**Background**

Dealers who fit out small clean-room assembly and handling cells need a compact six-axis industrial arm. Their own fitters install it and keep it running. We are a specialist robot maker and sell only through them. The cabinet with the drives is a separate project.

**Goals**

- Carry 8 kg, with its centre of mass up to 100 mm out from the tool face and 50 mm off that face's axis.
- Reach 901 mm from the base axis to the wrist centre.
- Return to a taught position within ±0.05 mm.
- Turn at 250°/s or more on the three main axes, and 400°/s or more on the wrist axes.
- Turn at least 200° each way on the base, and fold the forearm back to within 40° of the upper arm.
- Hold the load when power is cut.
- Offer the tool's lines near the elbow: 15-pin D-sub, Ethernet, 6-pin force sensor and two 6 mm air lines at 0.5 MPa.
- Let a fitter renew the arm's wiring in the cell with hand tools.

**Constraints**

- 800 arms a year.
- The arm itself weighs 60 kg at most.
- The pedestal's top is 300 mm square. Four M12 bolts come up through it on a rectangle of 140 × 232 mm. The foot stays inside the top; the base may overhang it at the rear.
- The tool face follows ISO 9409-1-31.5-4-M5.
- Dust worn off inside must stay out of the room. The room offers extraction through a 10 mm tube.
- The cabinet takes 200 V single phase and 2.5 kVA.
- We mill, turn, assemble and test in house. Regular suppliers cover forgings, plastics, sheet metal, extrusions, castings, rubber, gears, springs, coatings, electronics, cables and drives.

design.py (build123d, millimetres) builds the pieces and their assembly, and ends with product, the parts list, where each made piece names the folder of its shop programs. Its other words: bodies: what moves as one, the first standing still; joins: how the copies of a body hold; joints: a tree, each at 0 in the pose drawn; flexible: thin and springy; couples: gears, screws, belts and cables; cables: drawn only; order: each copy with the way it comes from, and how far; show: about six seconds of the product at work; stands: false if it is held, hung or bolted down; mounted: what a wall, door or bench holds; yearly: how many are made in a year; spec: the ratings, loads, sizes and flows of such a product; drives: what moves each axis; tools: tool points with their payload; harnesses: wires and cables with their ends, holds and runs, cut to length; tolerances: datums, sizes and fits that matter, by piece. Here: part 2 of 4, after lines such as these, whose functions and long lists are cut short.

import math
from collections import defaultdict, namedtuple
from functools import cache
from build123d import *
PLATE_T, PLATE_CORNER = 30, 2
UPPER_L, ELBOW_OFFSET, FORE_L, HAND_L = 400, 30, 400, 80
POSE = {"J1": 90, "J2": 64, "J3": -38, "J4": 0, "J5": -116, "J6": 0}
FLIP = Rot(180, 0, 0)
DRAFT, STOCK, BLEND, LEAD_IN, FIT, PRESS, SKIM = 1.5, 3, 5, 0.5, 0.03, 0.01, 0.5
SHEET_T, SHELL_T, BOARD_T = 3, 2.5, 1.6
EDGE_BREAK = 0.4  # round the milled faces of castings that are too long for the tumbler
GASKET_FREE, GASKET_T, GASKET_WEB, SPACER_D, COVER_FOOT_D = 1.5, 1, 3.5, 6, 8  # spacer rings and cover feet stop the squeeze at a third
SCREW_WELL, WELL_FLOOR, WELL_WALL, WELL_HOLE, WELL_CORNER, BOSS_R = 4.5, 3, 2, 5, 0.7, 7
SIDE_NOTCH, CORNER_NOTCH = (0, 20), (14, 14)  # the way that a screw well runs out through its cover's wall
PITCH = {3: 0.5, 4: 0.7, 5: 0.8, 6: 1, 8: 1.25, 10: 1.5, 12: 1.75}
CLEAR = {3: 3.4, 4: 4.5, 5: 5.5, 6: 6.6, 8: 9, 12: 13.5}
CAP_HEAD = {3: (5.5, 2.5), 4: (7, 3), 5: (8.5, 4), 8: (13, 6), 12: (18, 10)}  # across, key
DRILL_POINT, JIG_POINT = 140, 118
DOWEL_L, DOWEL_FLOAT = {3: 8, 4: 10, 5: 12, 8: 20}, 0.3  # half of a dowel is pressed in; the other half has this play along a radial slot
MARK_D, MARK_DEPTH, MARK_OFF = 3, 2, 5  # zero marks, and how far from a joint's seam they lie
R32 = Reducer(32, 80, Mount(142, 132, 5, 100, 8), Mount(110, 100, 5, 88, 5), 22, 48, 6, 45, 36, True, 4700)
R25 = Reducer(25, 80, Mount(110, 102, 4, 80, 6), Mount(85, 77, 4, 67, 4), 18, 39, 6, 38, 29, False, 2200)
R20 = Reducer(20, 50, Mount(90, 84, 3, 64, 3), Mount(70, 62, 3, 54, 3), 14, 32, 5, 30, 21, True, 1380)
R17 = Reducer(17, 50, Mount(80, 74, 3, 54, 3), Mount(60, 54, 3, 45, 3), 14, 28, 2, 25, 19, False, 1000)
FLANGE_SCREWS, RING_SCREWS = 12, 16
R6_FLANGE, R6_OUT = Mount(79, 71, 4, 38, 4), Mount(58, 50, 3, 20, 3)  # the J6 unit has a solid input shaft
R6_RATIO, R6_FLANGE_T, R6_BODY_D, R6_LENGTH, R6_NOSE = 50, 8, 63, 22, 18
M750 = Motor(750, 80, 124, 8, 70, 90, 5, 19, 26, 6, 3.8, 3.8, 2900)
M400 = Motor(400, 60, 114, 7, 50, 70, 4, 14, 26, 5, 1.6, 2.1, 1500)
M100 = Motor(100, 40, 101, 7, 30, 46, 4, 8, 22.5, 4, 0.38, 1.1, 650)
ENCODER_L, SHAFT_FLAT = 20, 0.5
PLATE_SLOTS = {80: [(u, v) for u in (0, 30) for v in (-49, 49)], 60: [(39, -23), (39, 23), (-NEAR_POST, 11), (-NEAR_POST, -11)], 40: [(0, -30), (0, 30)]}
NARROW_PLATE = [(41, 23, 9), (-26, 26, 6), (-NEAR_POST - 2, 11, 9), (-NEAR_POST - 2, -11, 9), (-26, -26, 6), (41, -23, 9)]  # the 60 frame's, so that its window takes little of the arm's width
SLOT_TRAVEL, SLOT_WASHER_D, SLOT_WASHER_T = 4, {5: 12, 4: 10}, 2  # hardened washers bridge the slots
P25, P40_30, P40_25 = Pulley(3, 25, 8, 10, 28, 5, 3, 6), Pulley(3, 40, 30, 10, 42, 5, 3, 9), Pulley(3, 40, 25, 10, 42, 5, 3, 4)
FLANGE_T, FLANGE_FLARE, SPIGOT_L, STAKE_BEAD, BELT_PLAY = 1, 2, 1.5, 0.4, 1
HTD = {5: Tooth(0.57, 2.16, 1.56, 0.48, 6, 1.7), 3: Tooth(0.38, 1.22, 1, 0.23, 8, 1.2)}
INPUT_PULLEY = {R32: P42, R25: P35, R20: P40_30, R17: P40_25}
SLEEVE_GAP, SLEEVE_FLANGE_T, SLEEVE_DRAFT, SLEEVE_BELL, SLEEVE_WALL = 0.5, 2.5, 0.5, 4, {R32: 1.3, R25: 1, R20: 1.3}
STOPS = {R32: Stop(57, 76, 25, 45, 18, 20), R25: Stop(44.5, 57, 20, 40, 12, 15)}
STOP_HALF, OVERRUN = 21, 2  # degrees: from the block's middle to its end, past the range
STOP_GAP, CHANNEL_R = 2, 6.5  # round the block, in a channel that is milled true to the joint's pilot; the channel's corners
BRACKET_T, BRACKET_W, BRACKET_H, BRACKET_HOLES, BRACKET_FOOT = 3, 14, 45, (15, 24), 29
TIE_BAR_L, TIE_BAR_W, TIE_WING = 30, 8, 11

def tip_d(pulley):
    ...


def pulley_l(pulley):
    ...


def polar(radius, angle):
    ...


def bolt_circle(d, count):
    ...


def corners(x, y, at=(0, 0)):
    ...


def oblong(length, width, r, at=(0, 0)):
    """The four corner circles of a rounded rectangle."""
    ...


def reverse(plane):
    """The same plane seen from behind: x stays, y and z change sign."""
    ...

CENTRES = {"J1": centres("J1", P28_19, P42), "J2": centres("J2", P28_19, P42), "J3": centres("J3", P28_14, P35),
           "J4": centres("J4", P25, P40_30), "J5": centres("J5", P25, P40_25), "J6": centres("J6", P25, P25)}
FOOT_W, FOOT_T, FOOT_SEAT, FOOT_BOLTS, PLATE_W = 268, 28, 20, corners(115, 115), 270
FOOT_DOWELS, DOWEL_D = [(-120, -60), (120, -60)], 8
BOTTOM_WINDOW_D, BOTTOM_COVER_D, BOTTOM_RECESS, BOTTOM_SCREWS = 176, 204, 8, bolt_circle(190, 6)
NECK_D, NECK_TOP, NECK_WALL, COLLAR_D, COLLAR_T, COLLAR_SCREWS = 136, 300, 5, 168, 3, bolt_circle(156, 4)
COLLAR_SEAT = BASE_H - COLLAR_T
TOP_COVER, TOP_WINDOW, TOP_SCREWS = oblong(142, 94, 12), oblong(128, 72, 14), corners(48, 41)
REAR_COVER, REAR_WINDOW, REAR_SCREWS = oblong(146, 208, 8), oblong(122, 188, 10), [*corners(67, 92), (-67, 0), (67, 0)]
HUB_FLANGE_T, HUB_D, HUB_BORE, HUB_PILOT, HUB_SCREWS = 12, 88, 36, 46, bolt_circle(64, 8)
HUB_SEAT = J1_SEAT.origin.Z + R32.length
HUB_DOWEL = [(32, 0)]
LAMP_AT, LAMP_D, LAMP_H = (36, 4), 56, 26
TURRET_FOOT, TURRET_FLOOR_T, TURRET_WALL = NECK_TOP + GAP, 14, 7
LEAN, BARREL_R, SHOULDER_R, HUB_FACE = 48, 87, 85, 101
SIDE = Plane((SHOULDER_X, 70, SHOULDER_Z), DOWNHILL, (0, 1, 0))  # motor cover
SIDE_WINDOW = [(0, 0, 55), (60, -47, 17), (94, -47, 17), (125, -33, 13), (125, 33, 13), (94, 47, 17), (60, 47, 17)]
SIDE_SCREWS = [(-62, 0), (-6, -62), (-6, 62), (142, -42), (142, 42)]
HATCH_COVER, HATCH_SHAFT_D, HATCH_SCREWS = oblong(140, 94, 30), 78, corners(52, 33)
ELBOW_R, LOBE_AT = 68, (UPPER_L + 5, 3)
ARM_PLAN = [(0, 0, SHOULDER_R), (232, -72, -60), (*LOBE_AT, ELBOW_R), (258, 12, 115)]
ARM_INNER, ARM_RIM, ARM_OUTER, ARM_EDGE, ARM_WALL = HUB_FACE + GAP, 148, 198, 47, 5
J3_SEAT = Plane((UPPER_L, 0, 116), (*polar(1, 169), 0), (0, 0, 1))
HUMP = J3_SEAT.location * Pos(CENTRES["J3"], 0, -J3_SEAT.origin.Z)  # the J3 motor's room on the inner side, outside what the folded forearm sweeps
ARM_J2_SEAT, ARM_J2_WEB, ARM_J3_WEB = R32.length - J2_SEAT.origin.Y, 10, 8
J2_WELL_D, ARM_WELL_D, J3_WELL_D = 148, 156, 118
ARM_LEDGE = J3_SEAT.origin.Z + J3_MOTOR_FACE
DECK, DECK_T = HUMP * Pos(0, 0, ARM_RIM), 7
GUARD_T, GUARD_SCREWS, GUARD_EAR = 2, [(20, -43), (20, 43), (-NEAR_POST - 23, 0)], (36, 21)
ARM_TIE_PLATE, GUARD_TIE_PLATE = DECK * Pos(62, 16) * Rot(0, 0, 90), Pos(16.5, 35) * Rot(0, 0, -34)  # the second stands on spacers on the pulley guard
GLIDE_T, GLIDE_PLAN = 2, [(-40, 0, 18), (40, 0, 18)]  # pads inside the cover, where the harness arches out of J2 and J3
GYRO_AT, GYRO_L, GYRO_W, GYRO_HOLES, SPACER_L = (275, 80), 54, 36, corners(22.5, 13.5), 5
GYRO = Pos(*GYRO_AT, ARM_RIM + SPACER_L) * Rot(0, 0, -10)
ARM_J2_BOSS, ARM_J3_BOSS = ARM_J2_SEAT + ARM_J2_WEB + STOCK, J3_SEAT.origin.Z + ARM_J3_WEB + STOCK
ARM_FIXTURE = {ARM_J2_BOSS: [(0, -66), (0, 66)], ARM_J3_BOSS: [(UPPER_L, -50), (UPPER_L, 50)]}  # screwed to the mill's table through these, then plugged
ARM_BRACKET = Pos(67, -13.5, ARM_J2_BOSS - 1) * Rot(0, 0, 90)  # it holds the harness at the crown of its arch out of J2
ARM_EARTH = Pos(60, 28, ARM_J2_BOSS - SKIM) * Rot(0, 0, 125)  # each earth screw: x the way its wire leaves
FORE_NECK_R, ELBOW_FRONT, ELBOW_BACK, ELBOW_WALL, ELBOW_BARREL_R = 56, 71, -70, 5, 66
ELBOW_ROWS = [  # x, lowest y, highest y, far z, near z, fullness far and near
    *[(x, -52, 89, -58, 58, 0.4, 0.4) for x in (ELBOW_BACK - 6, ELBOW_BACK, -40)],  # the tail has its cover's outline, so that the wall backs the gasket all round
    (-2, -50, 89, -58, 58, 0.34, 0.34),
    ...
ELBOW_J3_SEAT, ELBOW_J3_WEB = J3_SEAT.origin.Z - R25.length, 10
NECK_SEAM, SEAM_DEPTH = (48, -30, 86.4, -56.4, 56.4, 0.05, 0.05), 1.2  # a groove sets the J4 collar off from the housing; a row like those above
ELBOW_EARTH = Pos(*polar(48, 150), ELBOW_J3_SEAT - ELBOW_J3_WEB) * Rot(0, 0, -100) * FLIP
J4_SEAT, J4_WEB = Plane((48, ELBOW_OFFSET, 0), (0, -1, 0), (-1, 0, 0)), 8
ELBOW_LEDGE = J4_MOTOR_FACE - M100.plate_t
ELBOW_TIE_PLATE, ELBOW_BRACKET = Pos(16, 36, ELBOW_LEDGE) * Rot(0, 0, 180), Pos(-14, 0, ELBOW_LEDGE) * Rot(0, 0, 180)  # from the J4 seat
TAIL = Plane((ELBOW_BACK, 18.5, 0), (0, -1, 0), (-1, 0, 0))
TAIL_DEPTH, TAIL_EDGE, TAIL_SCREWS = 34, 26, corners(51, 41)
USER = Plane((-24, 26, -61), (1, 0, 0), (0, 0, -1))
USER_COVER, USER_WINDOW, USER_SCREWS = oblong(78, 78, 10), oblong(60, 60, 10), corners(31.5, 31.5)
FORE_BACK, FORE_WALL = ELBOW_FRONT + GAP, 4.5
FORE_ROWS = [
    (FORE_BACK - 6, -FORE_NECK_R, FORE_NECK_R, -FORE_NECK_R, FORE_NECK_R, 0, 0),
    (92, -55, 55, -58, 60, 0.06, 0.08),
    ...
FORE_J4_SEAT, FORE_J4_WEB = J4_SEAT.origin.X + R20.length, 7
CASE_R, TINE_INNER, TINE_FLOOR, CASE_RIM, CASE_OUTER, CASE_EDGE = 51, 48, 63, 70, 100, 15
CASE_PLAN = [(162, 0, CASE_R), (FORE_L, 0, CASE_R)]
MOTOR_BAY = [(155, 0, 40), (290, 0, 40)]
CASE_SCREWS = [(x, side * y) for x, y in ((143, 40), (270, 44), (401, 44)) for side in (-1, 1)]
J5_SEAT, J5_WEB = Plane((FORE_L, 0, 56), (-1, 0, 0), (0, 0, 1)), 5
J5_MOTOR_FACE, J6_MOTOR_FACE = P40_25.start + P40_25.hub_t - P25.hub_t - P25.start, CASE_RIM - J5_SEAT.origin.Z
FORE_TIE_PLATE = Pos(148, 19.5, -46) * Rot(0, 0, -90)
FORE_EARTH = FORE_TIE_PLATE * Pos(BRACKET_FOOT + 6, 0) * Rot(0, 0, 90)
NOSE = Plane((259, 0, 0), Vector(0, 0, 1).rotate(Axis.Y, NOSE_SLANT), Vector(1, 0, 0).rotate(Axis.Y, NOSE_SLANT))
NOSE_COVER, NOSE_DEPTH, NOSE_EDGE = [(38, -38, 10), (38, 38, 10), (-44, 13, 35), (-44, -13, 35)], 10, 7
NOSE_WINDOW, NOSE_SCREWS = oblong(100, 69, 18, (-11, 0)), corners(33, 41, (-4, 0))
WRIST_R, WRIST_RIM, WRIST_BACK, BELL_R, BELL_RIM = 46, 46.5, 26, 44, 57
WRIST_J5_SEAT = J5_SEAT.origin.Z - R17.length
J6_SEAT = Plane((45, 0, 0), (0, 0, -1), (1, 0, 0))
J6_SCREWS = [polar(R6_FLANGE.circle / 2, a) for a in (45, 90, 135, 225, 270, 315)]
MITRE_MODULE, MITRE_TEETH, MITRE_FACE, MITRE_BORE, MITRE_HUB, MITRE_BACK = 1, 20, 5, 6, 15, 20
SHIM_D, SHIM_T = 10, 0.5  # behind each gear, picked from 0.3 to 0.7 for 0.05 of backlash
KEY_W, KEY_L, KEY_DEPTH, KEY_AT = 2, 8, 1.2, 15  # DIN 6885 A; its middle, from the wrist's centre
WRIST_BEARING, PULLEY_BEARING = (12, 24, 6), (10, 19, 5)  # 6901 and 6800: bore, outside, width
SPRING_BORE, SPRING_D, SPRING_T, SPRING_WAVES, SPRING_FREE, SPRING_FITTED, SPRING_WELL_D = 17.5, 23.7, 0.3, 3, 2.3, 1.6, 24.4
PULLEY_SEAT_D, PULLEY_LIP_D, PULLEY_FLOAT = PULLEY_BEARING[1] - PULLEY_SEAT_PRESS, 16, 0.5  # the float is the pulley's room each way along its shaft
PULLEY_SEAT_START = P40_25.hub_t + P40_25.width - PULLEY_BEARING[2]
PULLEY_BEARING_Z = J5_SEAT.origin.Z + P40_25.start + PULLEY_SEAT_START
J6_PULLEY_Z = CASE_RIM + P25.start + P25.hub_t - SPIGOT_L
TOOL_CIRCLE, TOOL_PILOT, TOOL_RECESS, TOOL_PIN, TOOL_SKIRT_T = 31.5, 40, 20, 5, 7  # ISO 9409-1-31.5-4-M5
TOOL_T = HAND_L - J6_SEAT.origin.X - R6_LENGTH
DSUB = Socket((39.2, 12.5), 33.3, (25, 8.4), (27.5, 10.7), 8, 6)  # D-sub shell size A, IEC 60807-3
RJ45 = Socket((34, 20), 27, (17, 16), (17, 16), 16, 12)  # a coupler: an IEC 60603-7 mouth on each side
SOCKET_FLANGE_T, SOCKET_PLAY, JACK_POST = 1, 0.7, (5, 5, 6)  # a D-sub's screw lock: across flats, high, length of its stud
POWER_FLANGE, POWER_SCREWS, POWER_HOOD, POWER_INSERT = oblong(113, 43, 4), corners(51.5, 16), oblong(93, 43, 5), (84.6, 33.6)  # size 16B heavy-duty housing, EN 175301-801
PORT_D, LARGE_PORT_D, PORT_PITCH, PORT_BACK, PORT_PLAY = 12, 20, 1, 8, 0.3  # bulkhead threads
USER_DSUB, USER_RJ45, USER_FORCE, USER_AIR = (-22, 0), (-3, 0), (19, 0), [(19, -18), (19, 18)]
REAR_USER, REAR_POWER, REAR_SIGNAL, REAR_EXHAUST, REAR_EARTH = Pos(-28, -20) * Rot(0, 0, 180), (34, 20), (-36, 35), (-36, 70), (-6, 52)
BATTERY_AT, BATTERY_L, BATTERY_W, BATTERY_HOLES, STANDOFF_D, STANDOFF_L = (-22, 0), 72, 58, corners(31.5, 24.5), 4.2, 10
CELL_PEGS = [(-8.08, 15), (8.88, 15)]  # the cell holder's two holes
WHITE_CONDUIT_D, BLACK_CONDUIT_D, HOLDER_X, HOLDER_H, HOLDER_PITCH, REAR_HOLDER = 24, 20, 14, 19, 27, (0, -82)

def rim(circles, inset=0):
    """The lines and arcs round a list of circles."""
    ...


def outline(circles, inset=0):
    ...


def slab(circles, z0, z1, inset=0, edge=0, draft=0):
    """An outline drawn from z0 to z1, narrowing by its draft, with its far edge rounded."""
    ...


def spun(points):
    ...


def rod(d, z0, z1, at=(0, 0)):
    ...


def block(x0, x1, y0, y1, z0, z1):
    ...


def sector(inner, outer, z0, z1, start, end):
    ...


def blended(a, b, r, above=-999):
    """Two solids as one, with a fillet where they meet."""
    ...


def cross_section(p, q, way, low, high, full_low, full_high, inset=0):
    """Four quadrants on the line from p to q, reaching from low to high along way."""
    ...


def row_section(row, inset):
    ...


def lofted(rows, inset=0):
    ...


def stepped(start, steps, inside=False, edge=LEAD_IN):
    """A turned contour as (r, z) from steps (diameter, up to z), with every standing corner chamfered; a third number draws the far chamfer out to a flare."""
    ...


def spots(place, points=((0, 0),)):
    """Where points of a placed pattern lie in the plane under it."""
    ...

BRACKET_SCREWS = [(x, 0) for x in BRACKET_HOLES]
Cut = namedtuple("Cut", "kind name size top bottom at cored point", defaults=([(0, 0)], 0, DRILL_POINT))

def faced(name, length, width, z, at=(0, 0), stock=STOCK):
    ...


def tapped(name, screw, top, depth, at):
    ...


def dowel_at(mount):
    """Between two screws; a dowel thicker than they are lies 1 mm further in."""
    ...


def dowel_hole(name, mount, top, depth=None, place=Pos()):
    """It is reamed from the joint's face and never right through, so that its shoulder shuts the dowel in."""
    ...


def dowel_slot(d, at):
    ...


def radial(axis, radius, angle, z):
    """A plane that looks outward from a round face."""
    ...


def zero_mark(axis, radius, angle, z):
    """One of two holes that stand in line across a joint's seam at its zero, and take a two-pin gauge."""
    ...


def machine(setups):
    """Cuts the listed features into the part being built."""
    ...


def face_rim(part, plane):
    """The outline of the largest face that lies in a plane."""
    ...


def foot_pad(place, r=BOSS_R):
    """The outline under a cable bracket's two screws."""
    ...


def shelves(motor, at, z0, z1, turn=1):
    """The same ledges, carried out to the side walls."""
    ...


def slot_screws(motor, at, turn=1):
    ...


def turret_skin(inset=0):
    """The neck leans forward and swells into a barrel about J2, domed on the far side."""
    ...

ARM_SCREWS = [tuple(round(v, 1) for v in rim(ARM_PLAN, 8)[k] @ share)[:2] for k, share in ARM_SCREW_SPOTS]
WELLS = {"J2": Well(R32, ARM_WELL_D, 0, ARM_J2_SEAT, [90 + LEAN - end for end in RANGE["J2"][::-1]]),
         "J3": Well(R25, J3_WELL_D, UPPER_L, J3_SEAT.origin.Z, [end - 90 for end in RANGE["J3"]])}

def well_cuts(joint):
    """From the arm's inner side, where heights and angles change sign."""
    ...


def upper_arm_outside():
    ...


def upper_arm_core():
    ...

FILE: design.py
UPPER_ARM_CUTS = {
    "cover side": (Plane.XY, [
        faced("cover face", 564, 220, ARM_RIM, (194, 21), 6),
        Cut("recess", "J2 screw seat", 110, ARM_J2_BOSS, ARM_J2_SEAT + ARM_J2_WEB, cored=82),
        Cut("recess", "J3 screw seat", 86, ARM_J3_BOSS, J3_SEAT.origin.Z + ARM_J3_WEB, [(UPPER_L, 0)], 61),
        Cut("pocket", "motor ledges", [(*spots(HUMP, [(x, y)])[0], r + 2.5) for x, y, r in NARROW_PLATE], ARM_LEDGE + STOCK, ARM_LEDGE),
        Cut("pocket", "bracket seat", oblong(BRACKET_W + 1, BRACKET_FOOT + 6, 6.5, spots(ARM_BRACKET, [(BRACKET_FOOT / 2 + 2, 0)])[0]), ARM_J2_BOSS + 1, ARM_BRACKET.position.Z),
        Cut("recess", "earth seat", 12, ARM_J2_BOSS + 1, ARM_EARTH.position.Z, spots(ARM_EARTH)),
        Cut("drill", "J2 screws", CLEAR[5], ARM_J2_SEAT + ARM_J2_WEB, ARM_J2_SEAT - 1, bolt_circle(R32.ring.circle, RING_SCREWS)),
        Cut("drill", "J3 screws", CLEAR[4], J3_SEAT.origin.Z + ARM_J3_WEB, J3_SEAT.origin.Z - 1, spots(J3_SEAT.location, bolt_circle(R25.ring.circle, RING_SCREWS))),
        tapped("motor plate screws", 4, ARM_LEDGE, 11, spots(HUMP, PLATE_SLOTS[M400.frame])),
        tapped("guard, tie plate and board screws", 3, ARM_RIM, DECK_T + 2, spots(DECK, GUARD_SCREWS) + spots(ARM_TIE_PLATE, BRACKET_SCREWS) + spots(GYRO, GYRO_HOLES)),
        tapped("bracket screws", 3, ARM_BRACKET.position.Z, 7.2, spots(ARM_BRACKET, BRACKET_SCREWS)),
        tapped("cover screws", 4, ARM_RIM, 8, ARM_SCREWS),
        tapped("earth screw", 4, ARM_EARTH.position.Z, 9, spots(ARM_EARTH)),
    ]),
    "inner side": (reverse(Plane.XY), [
        Cut("recess", "J2 running face", 2 * SHOULDER_R + 4, 1 - ARM_INNER, -ARM_INNER - SKIM, cored=ARM_WELL_D - 2 * STOCK),
        Cut("recess", "J3 running face", 2 * ELBOW_R + 14, 1 - ARM_INNER, -ARM_INNER - SKIM, [(UPPER_L, 0)], J3_WELL_D - 2 * STOCK),
        *[cut for joint in WELLS for cut in well_cuts(joint) if cut.kind != "channel"],
        dowel_hole("J2 dowel", R32.ring, -ARM_J2_SEAT),
        dowel_hole("J3 dowel", R25.ring, -J3_SEAT.origin.Z, place=FLIP * J3_SEAT.location),
    ]),
    "stop channels": (reverse(Plane.XY), [cut for joint in WELLS for cut in well_cuts(joint) if cut.kind == "channel"]),
}


def on_arm_wall(edge, share, z):
    """A plane on the upper arm's drafted side, x along the outline."""
    line, lean = rim(ARM_PLAN, (ARM_RIM + STOCK - z) * math.tan(math.radians(DRAFT)))[edge], math.radians(DRAFT)
    out = (line % share).cross(Vector(0, 0, 1)) * math.cos(lean) - Vector(0, 0, math.sin(lean))
    return Plane(line @ share + Vector(0, 0, z), line % share, out)


CONDUIT_HOLDERS = [on_arm_wall(6, 0.87, 131), on_arm_wall(4, 0.04, 125)]
UPPER_ARM_HOLES = {f"holder {k}": (plane, [tapped("conduit holder screw", 5, 0, 9, [(0, 0)])]) for k, plane in enumerate(CONDUIT_HOLDERS, 1)}
UPPER_ARM_HOLES["fixture"] = (Plane.XY, [tapped("fixture screws", 8, top, 19, at) for top, at in ARM_FIXTURE.items()])
UPPER_ARM_HOLES["J2 zero"] = zero_mark(Pos(), SHOULDER_R - 1, -90, ARM_INNER + MARK_OFF)
UPPER_ARM_HOLES["J3 zero"] = zero_mark(Pos(UPPER_L, 0), ELBOW_R + 4, 0, ARM_INNER + MARK_OFF)


@cache
def make_upper_arm():
    with BuildPart() as arm:
        add(upper_arm_outside())
        add(upper_arm_core(), mode=Mode.SUBTRACT)
        machine(UPPER_ARM_CUTS)
        machine(UPPER_ARM_HOLES)
    return arm.part


J4_FROM_FRONT = reverse(J4_SEAT)
J4_WELL, TAIL_Z = ELBOW_FRONT - J4_SEAT.origin.X, J4_SEAT.origin.X - ELBOW_BACK
J4_PLATE_SCREWS = slot_screws(M100, CENTRES["J4"])


@cache
def elbow_housing_outside():
    barrel = spun([(0, -50), (ELBOW_BARREL_R + 1, -50, 50), (ELBOW_BARREL_R + 1, 0.5), (ELBOW_BARREL_R - 1, HUB_FACE + STOCK), (0, HUB_FACE + STOCK)])
    x, *section = NECK_SEAM
    waist = Solid.make_loft([row_section((x + 3 * side, *section), SEAM_DEPTH - 3 * abs(side)) for side in (-1, 0, 1)], True)
    return lofted(ELBOW_ROWS).cut(block(x - 2.5, x + 2.5, -99, 99, -99, 99).cut(waist)).fuse(barrel, USER * slab(USER_COVER, -22, STOCK, -1.5, draft=DRAFT))


@cache
def elbow_housing_core():
    inner, web = ELBOW_BARREL_R - ELBOW_WALL, ELBOW_J3_SEAT - ELBOW_J3_WEB
    room = lofted(ELBOW_ROWS, ELBOW_WALL).fuse(spun([(0, -45), (inner, -45, 45), (inner, web), (0, web)]))
    room = room.cut(J4_SEAT * block(-99, 110, -99, 99, -50, J4_WEB)).cut(USER * slab(USER_COVER, -11, 5))
    posts = [[(*p, 7.5)] for p in J4_PLATE_SCREWS] + [foot_pad(ELBOW_TIE_PLATE, 6), foot_pad(ELBOW_BRACKET, 6)]
    room = room.cut(*[J4_SEAT * slab(post, 0, ELBOW_LEDGE + STOCK) for post in posts])
    room = room.cut(*[TAIL * slab([(x, y, 6), (1.2 * x, 1.2 * y, 8)], -14, 10) for x, y in TAIL_SCREWS])
    j3 = spun([(0, web - 5), (37, web - 5), (37, ELBOW_J3_SEAT + STOCK), (56, ELBOW_J3_SEAT + STOCK), (56, HUB_FACE + 12), (0, HUB_FACE + 12)])
    j4 = spun([(0, -J4_WEB - 5), (29, -J4_WEB - 5), (29, STOCK), (43, STOCK), (43, J4_WELL + 14), (0, J4_WELL + 14)])
    return room.fuse(j3, J4_FROM_FRONT * j4, USER * slab(USER_WINDOW, -20, 10))


ELBOW_HOUSING_CUTS = {
    "arm side": (Plane.XY, [
        faced("barrel face", 140, 140, HUB_FACE),
        Cut("recess", "J3 seat", J3_WELL_D, HUB_FACE, ELBOW_J3_SEAT, cored=74),
        Cut("seat", "J3 pilot", R25.flange.pilot, ELBOW_J3_SEAT, ELBOW_J3_SEAT - ELBOW_J3_WEB - 1, cored=74),
        tapped("J3 screws", 4, ELBOW_J3_SEAT, 11.5, bolt_circle(R25.flange.circle, FLANGE_SCREWS)),
        dowel_hole("stop dowel", R25.flange, ELBOW_J3_SEAT, R25.flange.dowel),
        tapped("earth screw", 4, ELBOW_J3_SEAT, ELBOW_J3_WEB + 2, spots(ELBOW_EARTH)),
    ]),
    "user side": (USER, [
        faced("user plate face", 84, 84, 0),
        tapped("user plate screws", 4, 0, 8, USER_SCREWS),
    ]),
    "front": (J4_FROM_FRONT, [
        faced("neck face", 120, 120, J4_WELL, stock=6),
        Cut("recess", "J4 seat", R20.flange.d + 2, J4_WELL, 0, cored=58),
        Cut("seat", "J4 pilot", R20.flange.pilot, 0, -J4_WEB - 1, cored=58),
        tapped("J4 screws", 3, 0, 9, bolt_circle(R20.flange.circle, FLANGE_SCREWS)),
        dowel_hole("J4 dowel", R20.flange, 0),
    ]),
    "tail": (J4_SEAT, [
        faced("cover face", 150, 124, TAIL_Z, (ELBOW_OFFSET - TAIL.origin.Y, 0), 6),
        Cut("recess", "motor posts", 18, ELBOW_LEDGE + STOCK, ELBOW_LEDGE, J4_PLATE_SCREWS),
        *[Cut("pocket", "bracket post", foot_pad(b, 8.5), ELBOW_LEDGE + STOCK, ELBOW_LEDGE) for b in (ELBOW_TIE_PLATE, ELBOW_BRACKET)],
        tapped("cover screws", 4, TAIL_Z, 8, spots(Pos(ELBOW_OFFSET - TAIL.origin.Y, 0), TAIL_SCREWS)),
    ]),
}
ELBOW_HOUSING_HOLES = {
    "posts": (J4_SEAT, [
        tapped("motor plate screws", 4, ELBOW_LEDGE, 11.5, J4_PLATE_SCREWS),
        tapped("bracket screws", 3, ELBOW_LEDGE, 7.2, spots(ELBOW_TIE_PLATE, BRACKET_SCREWS) + spots(ELBOW_BRACKET, BRACKET_SCREWS)),
    ]),
    "J3 zero": zero_mark(Pos(), ELBOW_BARREL_R - 1, 90, HUB_FACE - MARK_OFF),
    "J4 zero": zero_mark(J4_FROM_FRONT.location, FORE_NECK_R, 180, J4_WELL - MARK_OFF),
}


@cache
def make_elbow_housing():
    with BuildPart() as elbow:
        add(elbow_housing_outside())
        add(elbow_housing_core(), mode=Mode.SUBTRACT)
        machine(ELBOW_HOUSING_CUTS)
        machine(ELBOW_HOUSING_HOLES)
    return elbow.part


FORE_J4 = Plane((FORE_J4_SEAT, 0, 0), (0, -1, 0), (-1, 0, 0))
J5_MOTOR_X, J6_MOTOR_X = FORE_L - CENTRES["J5"], FORE_L - CENTRES["J6"]
J5_LEDGE = J5_SEAT.origin.Z + J5_MOTOR_FACE
FORE_HOLDER, HOLDER_FOOT = Plane((118, 55, -14), (1, 0, 0), (0, 1, 0)), [(0, 0, 9), (HOLDER_X, 0, 9)]
FOREARM_HOLES = {
    "holder": (FORE_HOLDER, [tapped("conduit holder screw", 5, 0, 9, [(0, 0)])]),
    "floor": (Plane.XY, [tapped("tie plate screws", 3, FORE_TIE_PLATE.position.Z, 7.2, spots(FORE_TIE_PLATE, BRACKET_SCREWS)), tapped("earth screw", 4, FORE_EARTH.position.Z, 9, spots(FORE_EARTH))]),
    "J4 zero": zero_mark(FORE_J4.location, FORE_NECK_R, 180, FORE_J4_SEAT - FORE_BACK - MARK_OFF),
    "J5 zero": zero_mark(Pos(FORE_L, 0), CASE_R, 90, J5_SEAT.origin.Z),
}


def floor_pad(r):
    return [foot_pad(FORE_TIE_PLATE, r)[0], (*spots(FORE_EARTH)[0], r)]


@cache
def forearm_outside():
    body = lofted(FORE_ROWS).cut(NOSE * block(-120, 120, -80, 80, STOCK, 120))
    tine = slab(CASE_PLAN, CASE_RIM + STOCK, TINE_INNER - 0.2, edge=5, draft=DRAFT)
    tine = tine.cut(*[Pos(0, 0, TINE_INNER) * Rot(1.2 * side, 0, 0) * block(100, 460, -60, 60, -5, 0) for side in (-1, 1)])
    return body.fuse(tine, FORE_HOLDER * slab(HOLDER_FOOT, -12, 0, -1, 1, 3))


@cache
def forearm_core():
    room = lofted(FORE_ROWS, FORE_WALL).fuse(slab(MOTOR_BAY, 30, TINE_FLOOR + 3))
    room = room.cut(NOSE * block(-120, 120, -80, 80, -9, 120)).cut(FORE_J4 * rod(140, -FORE_J4_WEB - STOCK, 40))
    room = room.fuse(slab(CASE_PLAN, CASE_RIM + 10, TINE_FLOOR, FORE_WALL + 0.5, 2.5))
    room = room.cut(*[slab([(x, y, 5.5), (x, 1.3 * y, 5.5)], CASE_RIM - 14, CASE_RIM + 20) for x, y in CASE_SCREWS])
    room = room.cut(*shelves(M100, J5_MOTOR_X, J5_LEDGE - 10, J5_LEDGE + STOCK), *shelves(M100, J6_MOTOR_X, CASE_RIM - 10, CASE_RIM + 15))
    room = room.cut(slab(floor_pad(BOSS_R), -85, FORE_TIE_PLATE.position.Z + STOCK), FORE_HOLDER * rod(12, -15, 0))
    return room.fuse(FORE_J4 * rod(R20.ring.pilot - 6, -20, 24), NOSE * slab(NOSE_WINDOW, -14, 10))


FOREARM_CUTS = {
    "cover side": (Plane.XY, [
        faced("cover face", 350, 110, CASE_RIM, (280, 0)),
        Cut("recess", "J5 screw seat", 62, TINE_FLOOR, J5_SEAT.origin.Z + J5_WEB, [(FORE_L, 0)]),
        Cut("pocket", "J5 motor ledges", oblong(54, 80, 8, (J5_MOTOR_X, 0)), TINE_FLOOR, J5_LEDGE),
        Cut("pocket", "tie plate and earth pad", floor_pad(10.5), FORE_TIE_PLATE.position.Z + STOCK, FORE_TIE_PLATE.position.Z),
        Cut("drill", "J5 screws", CLEAR[3], J5_SEAT.origin.Z + J5_WEB, J5_SEAT.origin.Z - 1, spots(Pos(FORE_L, 0), bolt_circle(R17.ring.circle, RING_SCREWS))),
        tapped("J5 motor plate screws", 4, J5_LEDGE, 11.5, slot_screws(M100, J5_MOTOR_X)),
        tapped("J6 motor plate screws", 4, CASE_RIM, 11.5, slot_screws(M100, J6_MOTOR_X)),
        tapped("cover screws", 4, CASE_RIM, 8, CASE_SCREWS),
    ]),
    "wrist side": (reverse(J5_SEAT), [
        Cut("recess", "J5 seat", R17.ring.d + 2, J5_SEAT.origin.Z - TINE_INNER, 0),
        Cut("seat", "J5 pilot", R17.ring.pilot, 0, -J5_WEB - 1),
        dowel_hole("J5 dowel", R17.ring, 0),
    ]),
    "neck": (FORE_J4, [
        faced("neck face", 120, 120, FORE_J4_SEAT - FORE_BACK, stock=6),
        Cut("recess", "J4 seat", R20.ring.d + 2, FORE_J4_SEAT - FORE_BACK, 0, cored=48),
        Cut("seat", "J4 pilot", R20.ring.pilot, 0, -FORE_J4_WEB - STOCK - 1, cored=48),
        Cut("back face", "screw seat", 70, -FORE_J4_WEB, -FORE_J4_WEB - 5, cored=R20.ring.pilot),
        Cut("drill", "J4 screws", CLEAR[3], 0, -FORE_J4_WEB - 1, bolt_circle(R20.ring.circle, RING_SCREWS)),
        dowel_hole("J4 dowel", R20.ring, 0),
    ]),
    "nose": (NOSE, [
        Cut("pocket", "cover face", oblong(146, 130, 10.5, (-22, 0)), STOCK, 0),
        tapped("cover screws", 4, 0, 8, NOSE_SCREWS),
    ]),
}


@cache
def make_forearm():
    with BuildPart() as forearm:
        add(forearm_outside())
        add(forearm_core(), mode=Mode.SUBTRACT)
        machine(FOREARM_CUTS)
        machine(FOREARM_HOLES)
        chamfer(face_rim(forearm.part, NOSE).edges().filter_by(GeomType.BSPLINE), EDGE_BREAK)
        chamfer(face_rim(forearm.part, Plane.XY.offset(CASE_RIM)).edges(), EDGE_BREAK)
    return forearm.part


BELL_DEPTH = BELL_RIM - J6_SEAT.origin.X


@cache
def wrist_housing_outside():
    disc = spun([(0, -WRIST_BACK), (23, -WRIST_BACK, 20), (29, 4, 12), (WRIST_R, 13, 10), (WRIST_R, WRIST_RIM + STOCK), (0, WRIST_RIM + STOCK)])
    bell = spun([(0, -46), (19, -46), (25, -31, 30), (BELL_R, -9, 14), (BELL_R, BELL_DEPTH + STOCK), (0, BELL_DEPTH + STOCK)])
    return blended(disc, J6_SEAT * bell, BLEND)


@cache
def wrist_housing_core():
    j5 = spun([(0, -15), (15, -15, 8), (15, 13, 3), (8, 13), (8, WRIST_J5_SEAT + 2), (38, WRIST_J5_SEAT + 2), (38, WRIST_RIM + 10), (0, WRIST_RIM + 10)])
    j6 = spun([(0, -44), (11, -44), (13, -30), (16.5, -20), (16.5, 2), (37, 2), (37, BELL_DEPTH + 10), (0, BELL_DEPTH + 10)])
    return j5.fuse(J6_SEAT * j6)


WRIST_HOUSING_CUTS = {
    "J5 side": (Plane.XY, [
        faced("rim", 100, 100, WRIST_RIM, stock=6),
        Cut("recess", "J5 seat", R17.flange.d + 1, WRIST_RIM, WRIST_J5_SEAT),
        Cut("seat", "J5 pilot", R17.flange.pilot, WRIST_J5_SEAT, WRIST_J5_SEAT - R17.pilot_h - 0.5),
        Cut("recess", "gear passage", 22, WRIST_J5_SEAT - R17.pilot_h, 12),
        Cut("seat", "bearing seat", WRIST_BEARING[1], WRIST_J5_SEAT - R17.pilot_h - 0.5, MITRE_BACK, cored=22),
        tapped("J5 screws", 3, WRIST_J5_SEAT, 7, bolt_circle(R17.flange.circle, FLANGE_SCREWS)),
        dowel_hole("J5 dowel", R17.flange, WRIST_J5_SEAT),
    ]),
    "J6 side": (J6_SEAT, [
        faced("rim", 96, 96, BELL_DEPTH),
        Cut("recess", "J6 seat", R6_FLANGE.d + 1, BELL_DEPTH, 0, cored=33),
        Cut("seat", "J6 pilot", R6_FLANGE.pilot, 0, -R6_NOSE - 1, cored=33),
        tapped("J6 screws", 4, 0, 9.2, J6_SCREWS),
        dowel_hole("J6 dowel", R6_FLANGE, 0),
    ]),
}
GREASE_PORT = reverse(Plane.XY.offset(-WRIST_BACK))  # the gears are greased and looked at through it
WRIST_HOUSING_HOLES = {
    "back": (GREASE_PORT, [tapped("grease plug", 8, 0, 14, [(0, 0)])]),
    "J5 zero": zero_mark(Pos(), WRIST_R, 90, WRIST_RIM - MARK_OFF),
    "J6 zero": zero_mark(J6_SEAT.location, BELL_R, 0, BELL_DEPTH - MARK_OFF),  # in line with the tool flange's pin hole
}


@cache
def make_wrist_housing():
    with BuildPart() as wrist:
        add(wrist_housing_outside())
        add(wrist_housing_core(), mode=Mode.SUBTRACT)
        machine(WRIST_HOUSING_CUTS)
        machine(WRIST_HOUSING_HOLES)
    return wrist.part


# ================================================================ moulded covers: rim on z = 0, crown up
def with_wells(skin, room, screws, notch=None):
    """Outside and inside of a cover with a sunk well for each screw, and under it a foot that stands through the gasket. A well that notches the wall has its corners rounded."""
    reaches = [(0, 0), notch] if notch else [(0, 0)]
    wells = [[(x + math.copysign(u, x), y + math.copysign(v, y), SCREW_WELL) for u, v in reaches] for x, y in screws]
    flare = 40 * math.tan(math.radians(1))
    outside = skin.cut(*[slab(w, WELL_FLOOR + 40, WELL_FLOOR, -flare, WELL_CORNER if notch else 0, 1) for w in wells])
    bosses = [slab(w, WELL_FLOOR + 40, -2, -flare - WELL_WALL, draft=1) for w in wells]
    feet = [slab(foot, 0, -GASKET_T, draft=3) for foot in holes(COVER_FOOT_D, screws)]
    inside = room.cut(*bosses)
    if notch:
        inside = inside.fillet(SHELL_T / 2, [e for e in new_edges(room, *bosses, combined=inside) if e.center().Z > 0])
    return outside.fuse(*feet).cut(*[rod(WELL_HOLE, -2, WELL_FLOOR + 1, p) for p in screws]), inside


def shell(outside, inside):
    with BuildPart() as cover:
        add(outside)
        add(inside, mode=Mode.SUBTRACT)
    return cover.part


def tray(plan, depth, edge, screws, notch=None):
    return with_wells(slab(plan, 0, depth, 0, edge, DRAFT), slab(plan, -1, depth - SHELL_T, SHELL_T, edge - SHELL_T, DRAFT), screws, notch)


@cache
def upper_arm_cover_faces():
    return tray(ARM_PLAN, ARM_OUTER - ARM_RIM - GASKET_T, ARM_EDGE, ARM_SCREWS)


@cache
def forearm_cover_faces():
    return tray(CASE_PLAN, CASE_OUTER - CASE_RIM - GASKET_T, CASE_EDGE, CASE_SCREWS, SIDE_NOTCH)


@cache
def forearm_nose_cover_faces():
    return tray(NOSE_COVER, NOSE_DEPTH, NOSE_EDGE, NOSE_SCREWS, SIDE_NOTCH)


def turret_dome(inset, level):
    return (SIDE.offset(GASKET_T).location.inverse() * turret_skin(inset)).intersect(block(-120, 220, -120, 120, level, 50)).solid()


def flat_face(solid):
    return solid.faces().filter_by(GeomType.PLANE).sort_by(Axis.Z)[0]


@cache
def turret_cover_faces():
    dome = turret_dome(0, 1)
    return with_wells(dome.fuse(Solid.extrude(flat_face(dome), (0, 0, -1))), turret_dome(SHELL_T + 0.3, -1), SIDE_SCREWS)


def tail_section(z, inset):
    _, y0, y1, *rest = ELBOW_ROWS[0]
    return Wire(cross_section(((y0 - y1) / 2, 0, z), ((y1 - y0) / 2, 0, z), (0, 1, 0), *rest, inset))

def tail_dome(inset, start):
    r, straight = TAIL_EDGE - inset, TAIL_DEPTH - TAIL_EDGE
    rounding = [polar(r, a) for a in (3, 20, 37, 54, 71, 86)]
    return Solid.make_loft([tail_section(start, inset)] + [tail_section(straight + up, TAIL_EDGE - out + 0.4) for out, up in rounding])


@cache
def elbow_cover_faces():
    return with_wells(tail_dome(0, 0), tail_dome(SHELL_T, -1), TAIL_SCREWS, CORNER_NOTCH)


def make_upper_arm_cover():
    return shell(*upper_arm_cover_faces())


def make_forearm_cover():
    return shell(*forearm_cover_faces())


def make_forearm_nose_cover():
    return shell(*forearm_nose_cover_faces())


def make_turret_cover():
    return shell(*turret_cover_faces())


def make_elbow_cover():
    return shell(*elbow_cover_faces())


# ================================================================ turned pieces, as steps of (diameter, up to z); but for the collar
Turned = namedtuple("Turned", "outside inside")
HUB_H = TURRET_FOOT - HUB_SEAT
COLLAR = Turned([(COLLAR_D, COLLAR_T), (NECK_D, NECK_TOP - COLLAR_SEAT)], [(NECK_D - 2 * NECK_WALL, NECK_TOP - COLLAR_SEAT)])
COLLAR_CUTS = {"holes": (reverse(Plane.XY), [Cut("drill", "collar screws", CLEAR[4], 0, -COLLAR_T - 1, COLLAR_SCREWS)])}
COLLAR_HOLES = {"J1 zero": zero_mark(Pos(), NECK_D / 2, 180 - POSE["J1"], NECK_TOP - COLLAR_SEAT - MARK_OFF)}
HUB = Turned([(R32.ring.d, HUB_FLANGE_T), (HUB_D, HUB_H), (HUB_PILOT - FIT, HUB_H + 6)], [(R32.ring.pilot, R32.pilot_h + 0.5), (70, HUB_FLANGE_T), (HUB_BORE, HUB_H + 6)])
HUB_CUTS = {
    "turret side": (Plane.XY, [tapped("turret screws", 8, HUB_H, 14, HUB_SCREWS), Cut("ream", "turret dowel", DOWEL_D, HUB_H, HUB_H - DOWEL_L[DOWEL_D] / 2, HUB_DOWEL)]),
    "reducer side": (reverse(Plane.XY), [Cut("drill", "reducer screws", CLEAR[5], 0, -HUB_FLANGE_T - 1, bolt_circle(R32.ring.circle, RING_SCREWS)), dowel_hole("reducer dowel", R32.ring, 0)]),
}
TOOL_FLANGE = Turned([(R6_BODY_D, TOOL_SKIRT_T), (TOOL_PILOT, TOOL_T)], [(TOOL_RECESS, TOOL_T)])
TOOL_SCREW_SEAT = TOOL_SKIRT_T - 3.2  # the heads are sunk, so a tool's socket may take the pilot's whole length
TOOL_FLANGE_CUTS = {
    "reducer side": (reverse(Plane.XY), [dowel_hole("reducer dowel", R6_OUT, 0)]),
    "tool side": (Plane.XY, [
        Cut("drill", "reducer screws", CLEAR[3], TOOL_SKIRT_T, -0.5, bolt_circle(R6_OUT.circle, 8)),
        Cut("drill", "counterbores", 6, TOOL_SKIRT_T, TOOL_SCREW_SEAT, bolt_circle(R6_OUT.circle, 8), point=180),
        tapped("tool screws", 5, TOOL_T, TOOL_T + 2, bolt_circle(TOOL_CIRCLE, 4)),
        Cut("ream", "tool pin", TOOL_PIN, TOOL_T, TOOL_T - 6, [(TOOL_CIRCLE / 2, 0)]),
    ]),
}
CROSS_START = MITRE_TEETH * MITRE_MODULE / 2 - 2  # the shaft's end, from the wrist's centre
CROSS_SHAFT = Turned([(d, z - CROSS_START) for d, z in (
    (MITRE_BORE - 0.02, MITRE_BACK + SHIM_T), (WRIST_BEARING[0] + PRESS, MITRE_BACK + WRIST_BEARING[2]), (14, PULLEY_BEARING_Z - 6), (12, PULLEY_BEARING_Z),
    (PULLEY_BEARING[0] + PRESS, J6_PULLEY_Z), (P25.bore - 0.02, J6_PULLEY_Z + pulley_l(P25)))], [])
CROSS_L = CROSS_SHAFT.outside[-1][1]
CROSS_FLATS = [(0, MITRE_BORE, -1, 11), (0, P25.bore, CROSS_L - 7, CROSS_L + 1), (90, P25.bore, CROSS_L - 7, CROSS_L + 1)]  # side, diameter, from, to
KEY_PLAN, KEY_SEAT = [(side * (KEY_L - KEY_W) / 2, 0, KEY_W / 2) for side in (-1, 1)], radial(Pos(), MITRE_BORE / 2 - KEY_DEPTH, 90, KEY_AT).location


def contours(turned):
    inside = stepped(0, turned.inside, True) or [(0, 0), (0, turned.outside[-1][1])]
    return stepped(0, turned.outside), inside


def lathed(turned, cuts=None):
    outside, inside = contours(turned)
    with BuildPart() as piece:
        with BuildSketch(Plane.XZ):
            Polygon(*outside, *inside[::-1], align=None)
        revolve(axis=Axis.Z)
        machine(cuts or {})
    return piece.part


def flat(side, d, z0, z1):
    """What a set screw's flat takes off a shaft."""
    return Rot(0, 0, side) * block(d / 2 - SHAFT_FLAT, d / 2 + 1, -d / 2, d / 2, z0, z1)


def make_neck_collar():
    return lathed(COLLAR, COLLAR_CUTS | COLLAR_HOLES)


def make_j1_hub():
    return lathed(HUB, HUB_CUTS)


def make_tool_flange():
    return lathed(TOOL_FLANGE, TOOL_FLANGE_CUTS)


def make_cross_shaft():
    with BuildPart() as shaft:
        add(lathed(CROSS_SHAFT))
        add([*(flat(*f) for f in CROSS_FLATS), Pos(0, 0, -CROSS_START) * KEY_SEAT * slab(KEY_PLAN, 0, KEY_W)], mode=Mode.SUBTRACT)
    return shaft.part


def shaft_end(reducer):
    pulley = INPUT_PULLEY[reducer]
    return pulley.start + (PULLEY_SEAT_START - PULLEY_FLOAT if pulley == P40_25 else pulley_l(pulley))


def sleeve_screws(reducer):
    return [(0, side * (reducer.shaft / 2 + 6.5)) for side in (-1, 1)]


def sleeve_sizes(reducer):
    """Its outside radius at the flange and at the shaft's end, and the length to there."""
    r, length = reducer.hollow / 2 - SLEEVE_GAP, SLEEVE_FLANGE_T + reducer.pilot_h + reducer.length + shaft_end(reducer)
    return r, r - (length - SLEEVE_FLANGE_T) * math.tan(math.radians(SLEEVE_DRAFT)), length


def sleeve_faces(reducer, tail=0):
    """A moulded cable sleeve is screwed to the output and runs through the fast hollow shaft, and a tail beyond it."""
    (r, tip, length), flange, lean = sleeve_sizes(reducer), reducer.shaft / 2 + 10.5, math.tan(math.radians(SLEEVE_DRAFT))
    tip, length = tip - tail * lean, length + tail
    outside = spun([(0, 0), (flange, 0), (flange - 0.1, SLEEVE_FLANGE_T), (r, SLEEVE_FLANGE_T, 1), (tip, length), (0, length)])
    inside = spun([(0, -1), (r + SLEEVE_BELL, -1), (r + SLEEVE_BELL, 0), (r - SLEEVE_WALL[reducer] + SLEEVE_FLANGE_T * lean, 0, SLEEVE_BELL), (tip - SLEEVE_WALL[reducer], length), (0, length)])
    return outside.cut(*[rod(CLEAR[3], -1, SLEEVE_FLANGE_T + 1, p) for p in sleeve_screws(reducer)]), inside


def make_cable_sleeve(reducer):
    """Both mouths are bells: the flange's is moulded, and the tail is flared with a hot die once it is through the shaft."""
    _, tip, length = sleeve_sizes(reducer)
    with BuildPart() as sleeve:
        add(shell(*sleeve_faces(reducer)))
        with BuildSketch(Plane.XZ):
            with Locations((tip - SLEEVE_WALL[reducer] + SLEEVE_BELL, length)):
                Circle(SLEEVE_BELL)
                Circle(SLEEVE_BELL - SLEEVE_WALL[reducer], mode=Mode.SUBTRACT)
                Rectangle(SLEEVE_BELL, SLEEVE_BELL, align=(Align.MAX, Align.MIN), mode=Mode.INTERSECT)
        revolve(axis=Axis.Z)
    return sleeve.part


def spigot_d(pulley):
    return round(tip_d(pulley) - 2 * HTD[pulley.pitch].depth - 2)


def pulley_sizes(pulley):
    length = pulley_l(pulley)
    screw = tapped("set screw", pulley.screw, pulley.hub_d / 2, (pulley.hub_d - pulley.bore) / 2 + 2.5 * PITCH[pulley.screw], [(0, 0)])
    holes = {side: (Plane((0, 0, pulley.hub_t / 2), (0, 0, 1), (*polar(1, side), 0)), [screw]) for side in (0, 90)}
    bore = [(pulley.bore, PULLEY_SEAT_START), (PULLEY_SEAT_D, length - SPIGOT_L), (PULLEY_LIP_D, length)] if pulley == P40_25 else [(pulley.bore, length)]
    return Turned([(pulley.hub_d, pulley.hub_t, FLANGE_FLARE), (tip_d(pulley), length - SPIGOT_L), (spigot_d(pulley), length)], bore), holes


def groove(pulley):
    """One HTD groove: a round bottom, flared flanks and rounded tips, and its mouth in the air beyond them."""
    tooth, r = HTD[pulley.pitch], tip_d(pulley) / 2
    bottom, flank = r - tooth.depth + tooth.bottom, Vector(polar(1, tooth.flank))
    root = Vector(bottom, 0) + Vector(polar(tooth.bottom + tooth.tip, tooth.flank + 90))
    tip = root + flank * (math.sqrt((r - tooth.tip + FIT) ** 2 - root.cross(flank).length ** 2) - root.dot(flank))
    side = [(r + 1.2 * tooth.bottom, 0.75 * pulley.pitch, tooth.bottom), (tip.X, tip.Y, -tooth.tip)]
    return [*side, (bottom, 0, tooth.bottom), *((x, -y, radius) for x, y, radius in side[::-1])]


@cache
def pulley_blank(pulley):
    with BuildPart() as wheel:
        add(lathed(*pulley_sizes(pulley)))
        with BuildSketch(Plane.XY.offset(pulley.hub_t)):
            with PolarLocations(0, pulley.teeth):
                add(outline(groove(pulley)))
        extrude(amount=pulley.width, mode=Mode.SUBTRACT)
    return wheel.part


def make_pulley(pulley):
    """A ring punch sinks a vee into the spigot, which throws a bead over the flange."""
    top, root = pulley_l(pulley), (spigot_d(pulley) / 2 - LEAD_IN, pulley_l(pulley) - SPIGOT_L + FLANGE_T)
    with BuildPart() as wheel:
        add(pulley_blank(pulley))
        add(spun([root, *[(spigot_d(pulley) / 2 + STAKE_BEAD, z) for z in (root[1], top - 0.2)], (root[0] + STAKE_BEAD, top)]))
        add(spun([root, (root[0] + STAKE_BEAD, top), (root[0] - STAKE_BEAD, top)]), mode=Mode.SUBTRACT)
    return wheel.part


def flange_back(pulley):
    """Bore, knee and edge of a flange, on the side away from the belt, as (r, z)."""
    r, lean = pulley.hub_d / 2, math.atan2(LEAD_IN, FLANGE_FLARE)
    return [(spigot_d(pulley) / 2, FLANGE_T), (r - FLANGE_FLARE - FLANGE_T * math.tan(lean / 2), FLANGE_T), (r - FLANGE_T * math.sin(lean), LEAD_IN + FLANGE_T * math.cos(lean))]


def make_belt_flange(pulley):
    r = pulley.hub_d / 2
    with BuildPart() as flange:
        with BuildSketch(Plane.XZ):
            Polygon((spigot_d(pulley) / 2, 0), (r - FLANGE_FLARE, 0), (r, LEAD_IN), *flange_back(pulley)[::-1], align=None)
        revolve(axis=Axis.Z)
    return flange.part


# ================================================================ flat pieces
Sheet = namedtuple("Sheet", "thickness plan openings drilled", defaults=((), ()))  # drilled: (diameter, pitch or 0 for a plain hole, places)


def holes(d, points):
    return [[(x, y, d / 2)] for x, y in points]


def cut_out(sheet):
    with BuildPart() as piece:
        with BuildSketch():
            add(sheet.plan if isinstance(sheet.plan, Face) else outline(sheet.plan))
            for opening in [*sheet.openings, *(h for d, _, at in sheet.drilled for h in holes(d, at))]:
                add(opening if isinstance(opening, Face) else outline(opening), mode=Mode.SUBTRACT)
        extrude(amount=sheet.thickness)
    return piece.part


def upright(at):
    return Pos(*at) * Rot(0, 0, 90)


def socket_screws(socket):
    return [(side * socket.screws / 2, 0) for side in (-1, 1)]


def socket_opening(body, place):
    return [(*p, 1) for p in spots(place, corners(*(size / 2 + SOCKET_PLAY - 1 for size in body)))]


def user_panel(place):
    """Openings and threads for the user lines, the same at the base and at the elbow."""
    sockets = [(DSUB, place * upright(USER_DSUB)), (RJ45, place * upright(USER_RJ45))]
    ports = holes(PORT_D + PORT_PLAY, spots(place, [USER_FORCE, *USER_AIR]))
    return [socket_opening(s.body, at) for s, at in sockets] + ports, [(3, PITCH[3], [p for s, at in sockets for p in spots(at, socket_screws(s))])]


TURRET_BRACKETS = [Pos(15, side * 69) * Rot(0, 0, -side * 90) for side in (-1, 1)]  # on the large motor plate
BOTTOM_SHEET = Sheet(SHEET_T, [(0, 0, BOTTOM_COVER_D / 2)], holes(CLEAR[4], BOTTOM_SCREWS))
TOP_SHEET = Sheet(SHEET_T, TOP_COVER, holes(CLEAR[4], TOP_SCREWS) + holes(PORT_D + PORT_PLAY, [LAMP_AT]), [(STANDOFF_D, 0, spots(Pos(*BATTERY_AT), BATTERY_HOLES))])
HATCH_SHEET = Sheet(SHEET_T, HATCH_COVER, holes(CLEAR[4], HATCH_SCREWS))
GUARD_SHEET = Sheet(GUARD_T, [(*p, 8) for p in (GUARD_SCREWS[0], GUARD_EAR, *GUARD_SCREWS[1:])], holes(CLEAR[3], GUARD_SCREWS),
                    [(3, PITCH[3], spots(GUARD_TIE_PLATE, BRACKET_SCREWS))])  # keeps the harness off the J3 motor's pulley
USER_SHEET = Sheet(SHEET_T, USER_COVER, holes(CLEAR[4], USER_SCREWS) + user_panel(Pos())[0], user_panel(Pos())[1])
REAR_SHEET = Sheet(SHEET_T, REAR_COVER, [*holes(CLEAR[4], REAR_SCREWS), *user_panel(REAR_USER)[0], socket_opening(POWER_INSERT, upright(REAR_POWER)), *holes(LARGE_PORT_D + PORT_PLAY, [REAR_SIGNAL, REAR_EXHAUST])],
                   [*user_panel(REAR_USER)[1], (4, PITCH[4], [*spots(upright(REAR_POWER), POWER_SCREWS), REAR_EARTH]), (5, PITCH[5], [REAR_HOLDER])])
TIE_BAR_X = BRACKET_HOLES[0] - 20


def motor_plate_sizes(motor):
    slots, r = PLATE_SLOTS[motor.frame], CLEAR[motor.screw] / 2
    half, ear, first, last = motor.frame / 2 - 4, slots[-1][1], slots[0][0] - SLOT_TRAVEL / 2, slots[-1][0] + SLOT_TRAVEL / 2
    plan = [(half, -half, 6), (half, half, 6), (last, ear, 9), (first, ear, 9), (-half, half, 6), (-half, -half, 6), (first, -ear, 9), (last, -ear, 9)]
    openings = [[(u - SLOT_TRAVEL / 2, v, r), (u + SLOT_TRAVEL / 2, v, r)] for u, v in slots] + holes(motor.pilot + 0.4, [(0, 0)])
    bracket = [(3, PITCH[3], [p for b in TURRET_BRACKETS for p in spots(b, BRACKET_SCREWS)])] * (motor.frame == M750.frame)
    return Sheet(motor.plate_t, NARROW_PLATE if motor == M400 else plan, openings, [(motor.screw, PITCH[motor.screw], bolt_circle(motor.circle, 4))] + bracket)


def make_motor_plate(motor):
    return cut_out(motor_plate_sizes(motor))


def make_bottom_cover():
    return cut_out(BOTTOM_SHEET)


def make_battery_hatch():
    return cut_out(TOP_SHEET)


def make_turret_hatch():
    return cut_out(HATCH_SHEET)


def make_pulley_guard():
    return cut_out(GUARD_SHEET)


def make_glide_pad():
    return cut_out(Sheet(GLIDE_T, GLIDE_PLAN))


def make_user_plate():
    return cut_out(USER_SHEET)


def make_connector_plate():
    return cut_out(REAR_SHEET)


def tee(bar_x):
    """The blank of tie plate and cable bracket: a stem with two holes, and a bar that the ties go round."""
    with BuildSketch() as blank:
        with Locations(((bar_x + BRACKET_FOOT) / 2, 0)):
            Rectangle(BRACKET_FOOT - bar_x, BRACKET_W)
        with Locations((bar_x, 0)):
            Rectangle(TIE_BAR_W, TIE_BAR_L)
        fillet(blank.vertices(), 2)
        with Locations(*BRACKET_SCREWS):
            Circle(CLEAR[3] / 2, mode=Mode.SUBTRACT)
    return blank.sketch


def make_tie_plate():
    with BuildPart() as plate:
        extrude(tee(TIE_BAR_X), BRACKET_T)
    return plate.part


def make_cable_bracket(height=BRACKET_H):
    bend = 2 * BRACKET_T
    blank = Solid.extrude(tee(-height).face(), (0, 0, BRACKET_T))
    with BuildPart() as bracket:
        with BuildSketch(Plane.XZ):
            with Locations((bend, bend)):
                Circle(bend)
                Circle(bend - BRACKET_T, mode=Mode.SUBTRACT)
            Rectangle(bend, bend, align=Align.MIN, mode=Mode.INTERSECT)
        extrude(amount=BRACKET_W / 2, both=True)
        add(blank.split(Plane.YZ.offset(bend), Keep.TOP))
        add(Rot(0, 90, 0) * blank.split(Plane.YZ.offset(-bend), Keep.BOTTOM))
    return bracket.part


def stop_screws(reducer):
    return [bolt_circle(reducer.flange.circle, FLANGE_SCREWS)[k] for k in (0, -1)]


def stop_block_cuts(reducer):
    """The dowel's hole is blind, so that the block keeps it from walking out."""
    top, screw, dowel, at = STOPS[reducer].height, reducer.flange.screw, reducer.flange.dowel, stop_screws(reducer)
    proud = STOPS[reducer].dowel_l - dowel - reducer.flange_t
    return {
        "top": (Plane.XY, [Cut("drill", "flange screws", CLEAR[screw], top, -0.5, at), Cut("drill", "counterbores", CAP_HEAD[screw][0] + 0.5, top, 2 * screw, at, point=180)]),
        "underside": (reverse(Plane.XY), [Cut("drill", "dowel", dowel + 0.1, 0, -proud - 0.5, dowel_at(reducer.flange))]),
    }


def make_stop_block(reducer):
    stop = STOPS[reducer]
    with BuildPart() as stop_block:
        add(sector(stop.inner, stop.outer, 0, stop.height, -STOP_HALF, STOP_HALF))
        machine(stop_block_cuts(reducer))
    return stop_block.part


def make_stop_pad(reducer):
    """Its nose is rounded to suit the channel's end."""
    stop = STOPS[reducer]
    with BuildPart() as pad:
        add(sector(stop.inner, stop.outer, 0, stop.pad_t, -stop.pad_angle / 2, stop.pad_angle / 2))
        fillet(pad.edges().filter_by(Axis.Z).sort_by(Axis.Y)[:2], 1)
        fillet(pad.edges().filter_by(Axis.Z).sort_by(Axis.Y)[-2:], CHANNEL_R - STOP_GAP)
    return pad.part


@cache
def gasket_sizes(cover):
    """A closed-cell EPDM band, drawn at its free thickness, with an eye round each spacer ring or cover foot."""
    if cover == "elbow":
        plan, window, screws, hole = Face(tail_section(0, 0)), Face(tail_section(0, ELBOW_WALL)), TAIL_SCREWS, COVER_FOOT_D
    elif cover == "turret":
        plan, window, screws, hole = flat_face(turret_dome(0, 1)).translate((0, 0, -1)), outline(SIDE_WINDOW), SIDE_SCREWS, COVER_FOOT_D
    else:
        plan, window, screws, hole = {
            "bottom": (BOTTOM_SHEET.plan, outline([(0, 0, BOTTOM_WINDOW_D / 2)]), BOTTOM_SCREWS, SPACER_D),
            "battery": (TOP_COVER, outline(TOP_WINDOW), TOP_SCREWS, SPACER_D),
            "connector": (REAR_COVER, outline(REAR_WINDOW), REAR_SCREWS, SPACER_D),
            "hatch": (HATCH_COVER, outline(oblong(124, HATCH_SHAFT_D, 38)), HATCH_SCREWS, SPACER_D),
            "user": (USER_COVER, outline(USER_WINDOW), USER_SCREWS, SPACER_D),
            "nose": (NOSE_COVER, outline(NOSE_WINDOW), NOSE_SCREWS, COVER_FOOT_D),
            "upper arm": (ARM_PLAN, outline(ARM_PLAN, ARM_WALL), ARM_SCREWS, COVER_FOOT_D),
            "forearm": (CASE_PLAN, outline(CASE_PLAN, FORE_WALL + 0.5), CASE_SCREWS, COVER_FOOT_D),
        }[cover]
    eyes = [outline(eye) for eye in holes(hole + 2 * GASKET_WEB, screws)]
    return Sheet(GASKET_FREE, plan, [window.cut(*eyes).face(), *holes(hole, screws)])


def make_gasket(cover):
    return cut_out(gasket_sizes(cover))


PLATE_ANCHORS = corners(70, 116)  # the pedestal's bolts come from below
MOUNTING_PLATE_CUTS = {"top": (Plane.XY, [
    tapped("foot and anchor bolts", 12, PLATE_T, PLATE_T + 4, FOOT_BOLTS + PLATE_ANCHORS),
    Cut("drill", "dowel knock-outs", CLEAR[6], PLATE_T, -1, FOOT_DOWELS, point=JIG_POINT),  # they also hold it on the mill
    Cut("ream", "dowels", DOWEL_D, PLATE_T, PLATE_T - DOWEL_L[DOWEL_D] / 2 + 1, FOOT_DOWELS, point=JIG_POINT),
])}


def make_mounting_plate():
    with BuildPart() as plate:
        with BuildSketch():
            RectangleRounded(PLATE_W, PLATE_W, PLATE_CORNER)
        extrude(amount=PLATE_T)
        chamfer(plate.edges().filter_by(Plane.XY), LEAD_IN)
        machine(MOUNTING_PLATE_CUTS)
    return plate.part


def make_battery_board():
    return cut_out(Sheet(BOARD_T, oblong(BATTERY_L, BATTERY_W, 2), holes(3.2, BATTERY_HOLES + CELL_PEGS)))


def make_gyro_board():
    return cut_out(Sheet(BOARD_T, oblong(GYRO_L, GYRO_W, 2), holes(3.2, GYRO_HOLES)))


# ================================================================ bought units
RUNNING, END_COVER = 0.05, 4


def level(reducer, z):
    """A height from the flange's face, in a frame that has z = 0 on the fixed face and the input shaft up."""
    return -z if reducer.flange_fixed else z - reducer.length


def reducer_part(reducer, points, bores):
    with BuildPart() as part:
        with BuildSketch(Plane.XZ):
            Polygon(*[(r, level(reducer, z)) for r, z in points], align=None)
        revolve(axis=Axis.Z)
        add(bores, mode=Mode.SUBTRACT)
    return part.part


def thread(d, z0, z1, at=(0, 0), male=False, pitch=None):
    return {"male": male, "d": d, "pitch": pitch or PITCH[d], "from": [*at, z0], "to": [*at, z1]}


def thread_holes(threads):
    return [rod(t["d"], t["from"][2], t["to"][2], t["from"][:2]) for t in threads]


def clocking(mount, z0, z1):
    return slab(dowel_slot(mount.dowel, dowel_at(mount)), z0, z1)


def reducer_threads(reducer, ring):
    """The tapped holes of the circular spline (ring) or of the flexspline."""
    end, way = (reducer.length + reducer.pilot_h, -1) if ring else (-reducer.pilot_h, 1)
    sleeve = [thread(3, level(reducer, end), level(reducer, end + 6.5 * way), p) for p in sleeve_screws(reducer) if ring == reducer.flange_fixed and reducer != R17]
    return sleeve + [thread(reducer.ring.screw, level(reducer, reducer.length), level(reducer, reducer.length - 2.4 * reducer.ring.screw - 1), p)
                     for p in bolt_circle(reducer.ring.circle, RING_SCREWS) if ring]


def spring_well(reducer):
    return SPRING_FITTED * (reducer == R17)
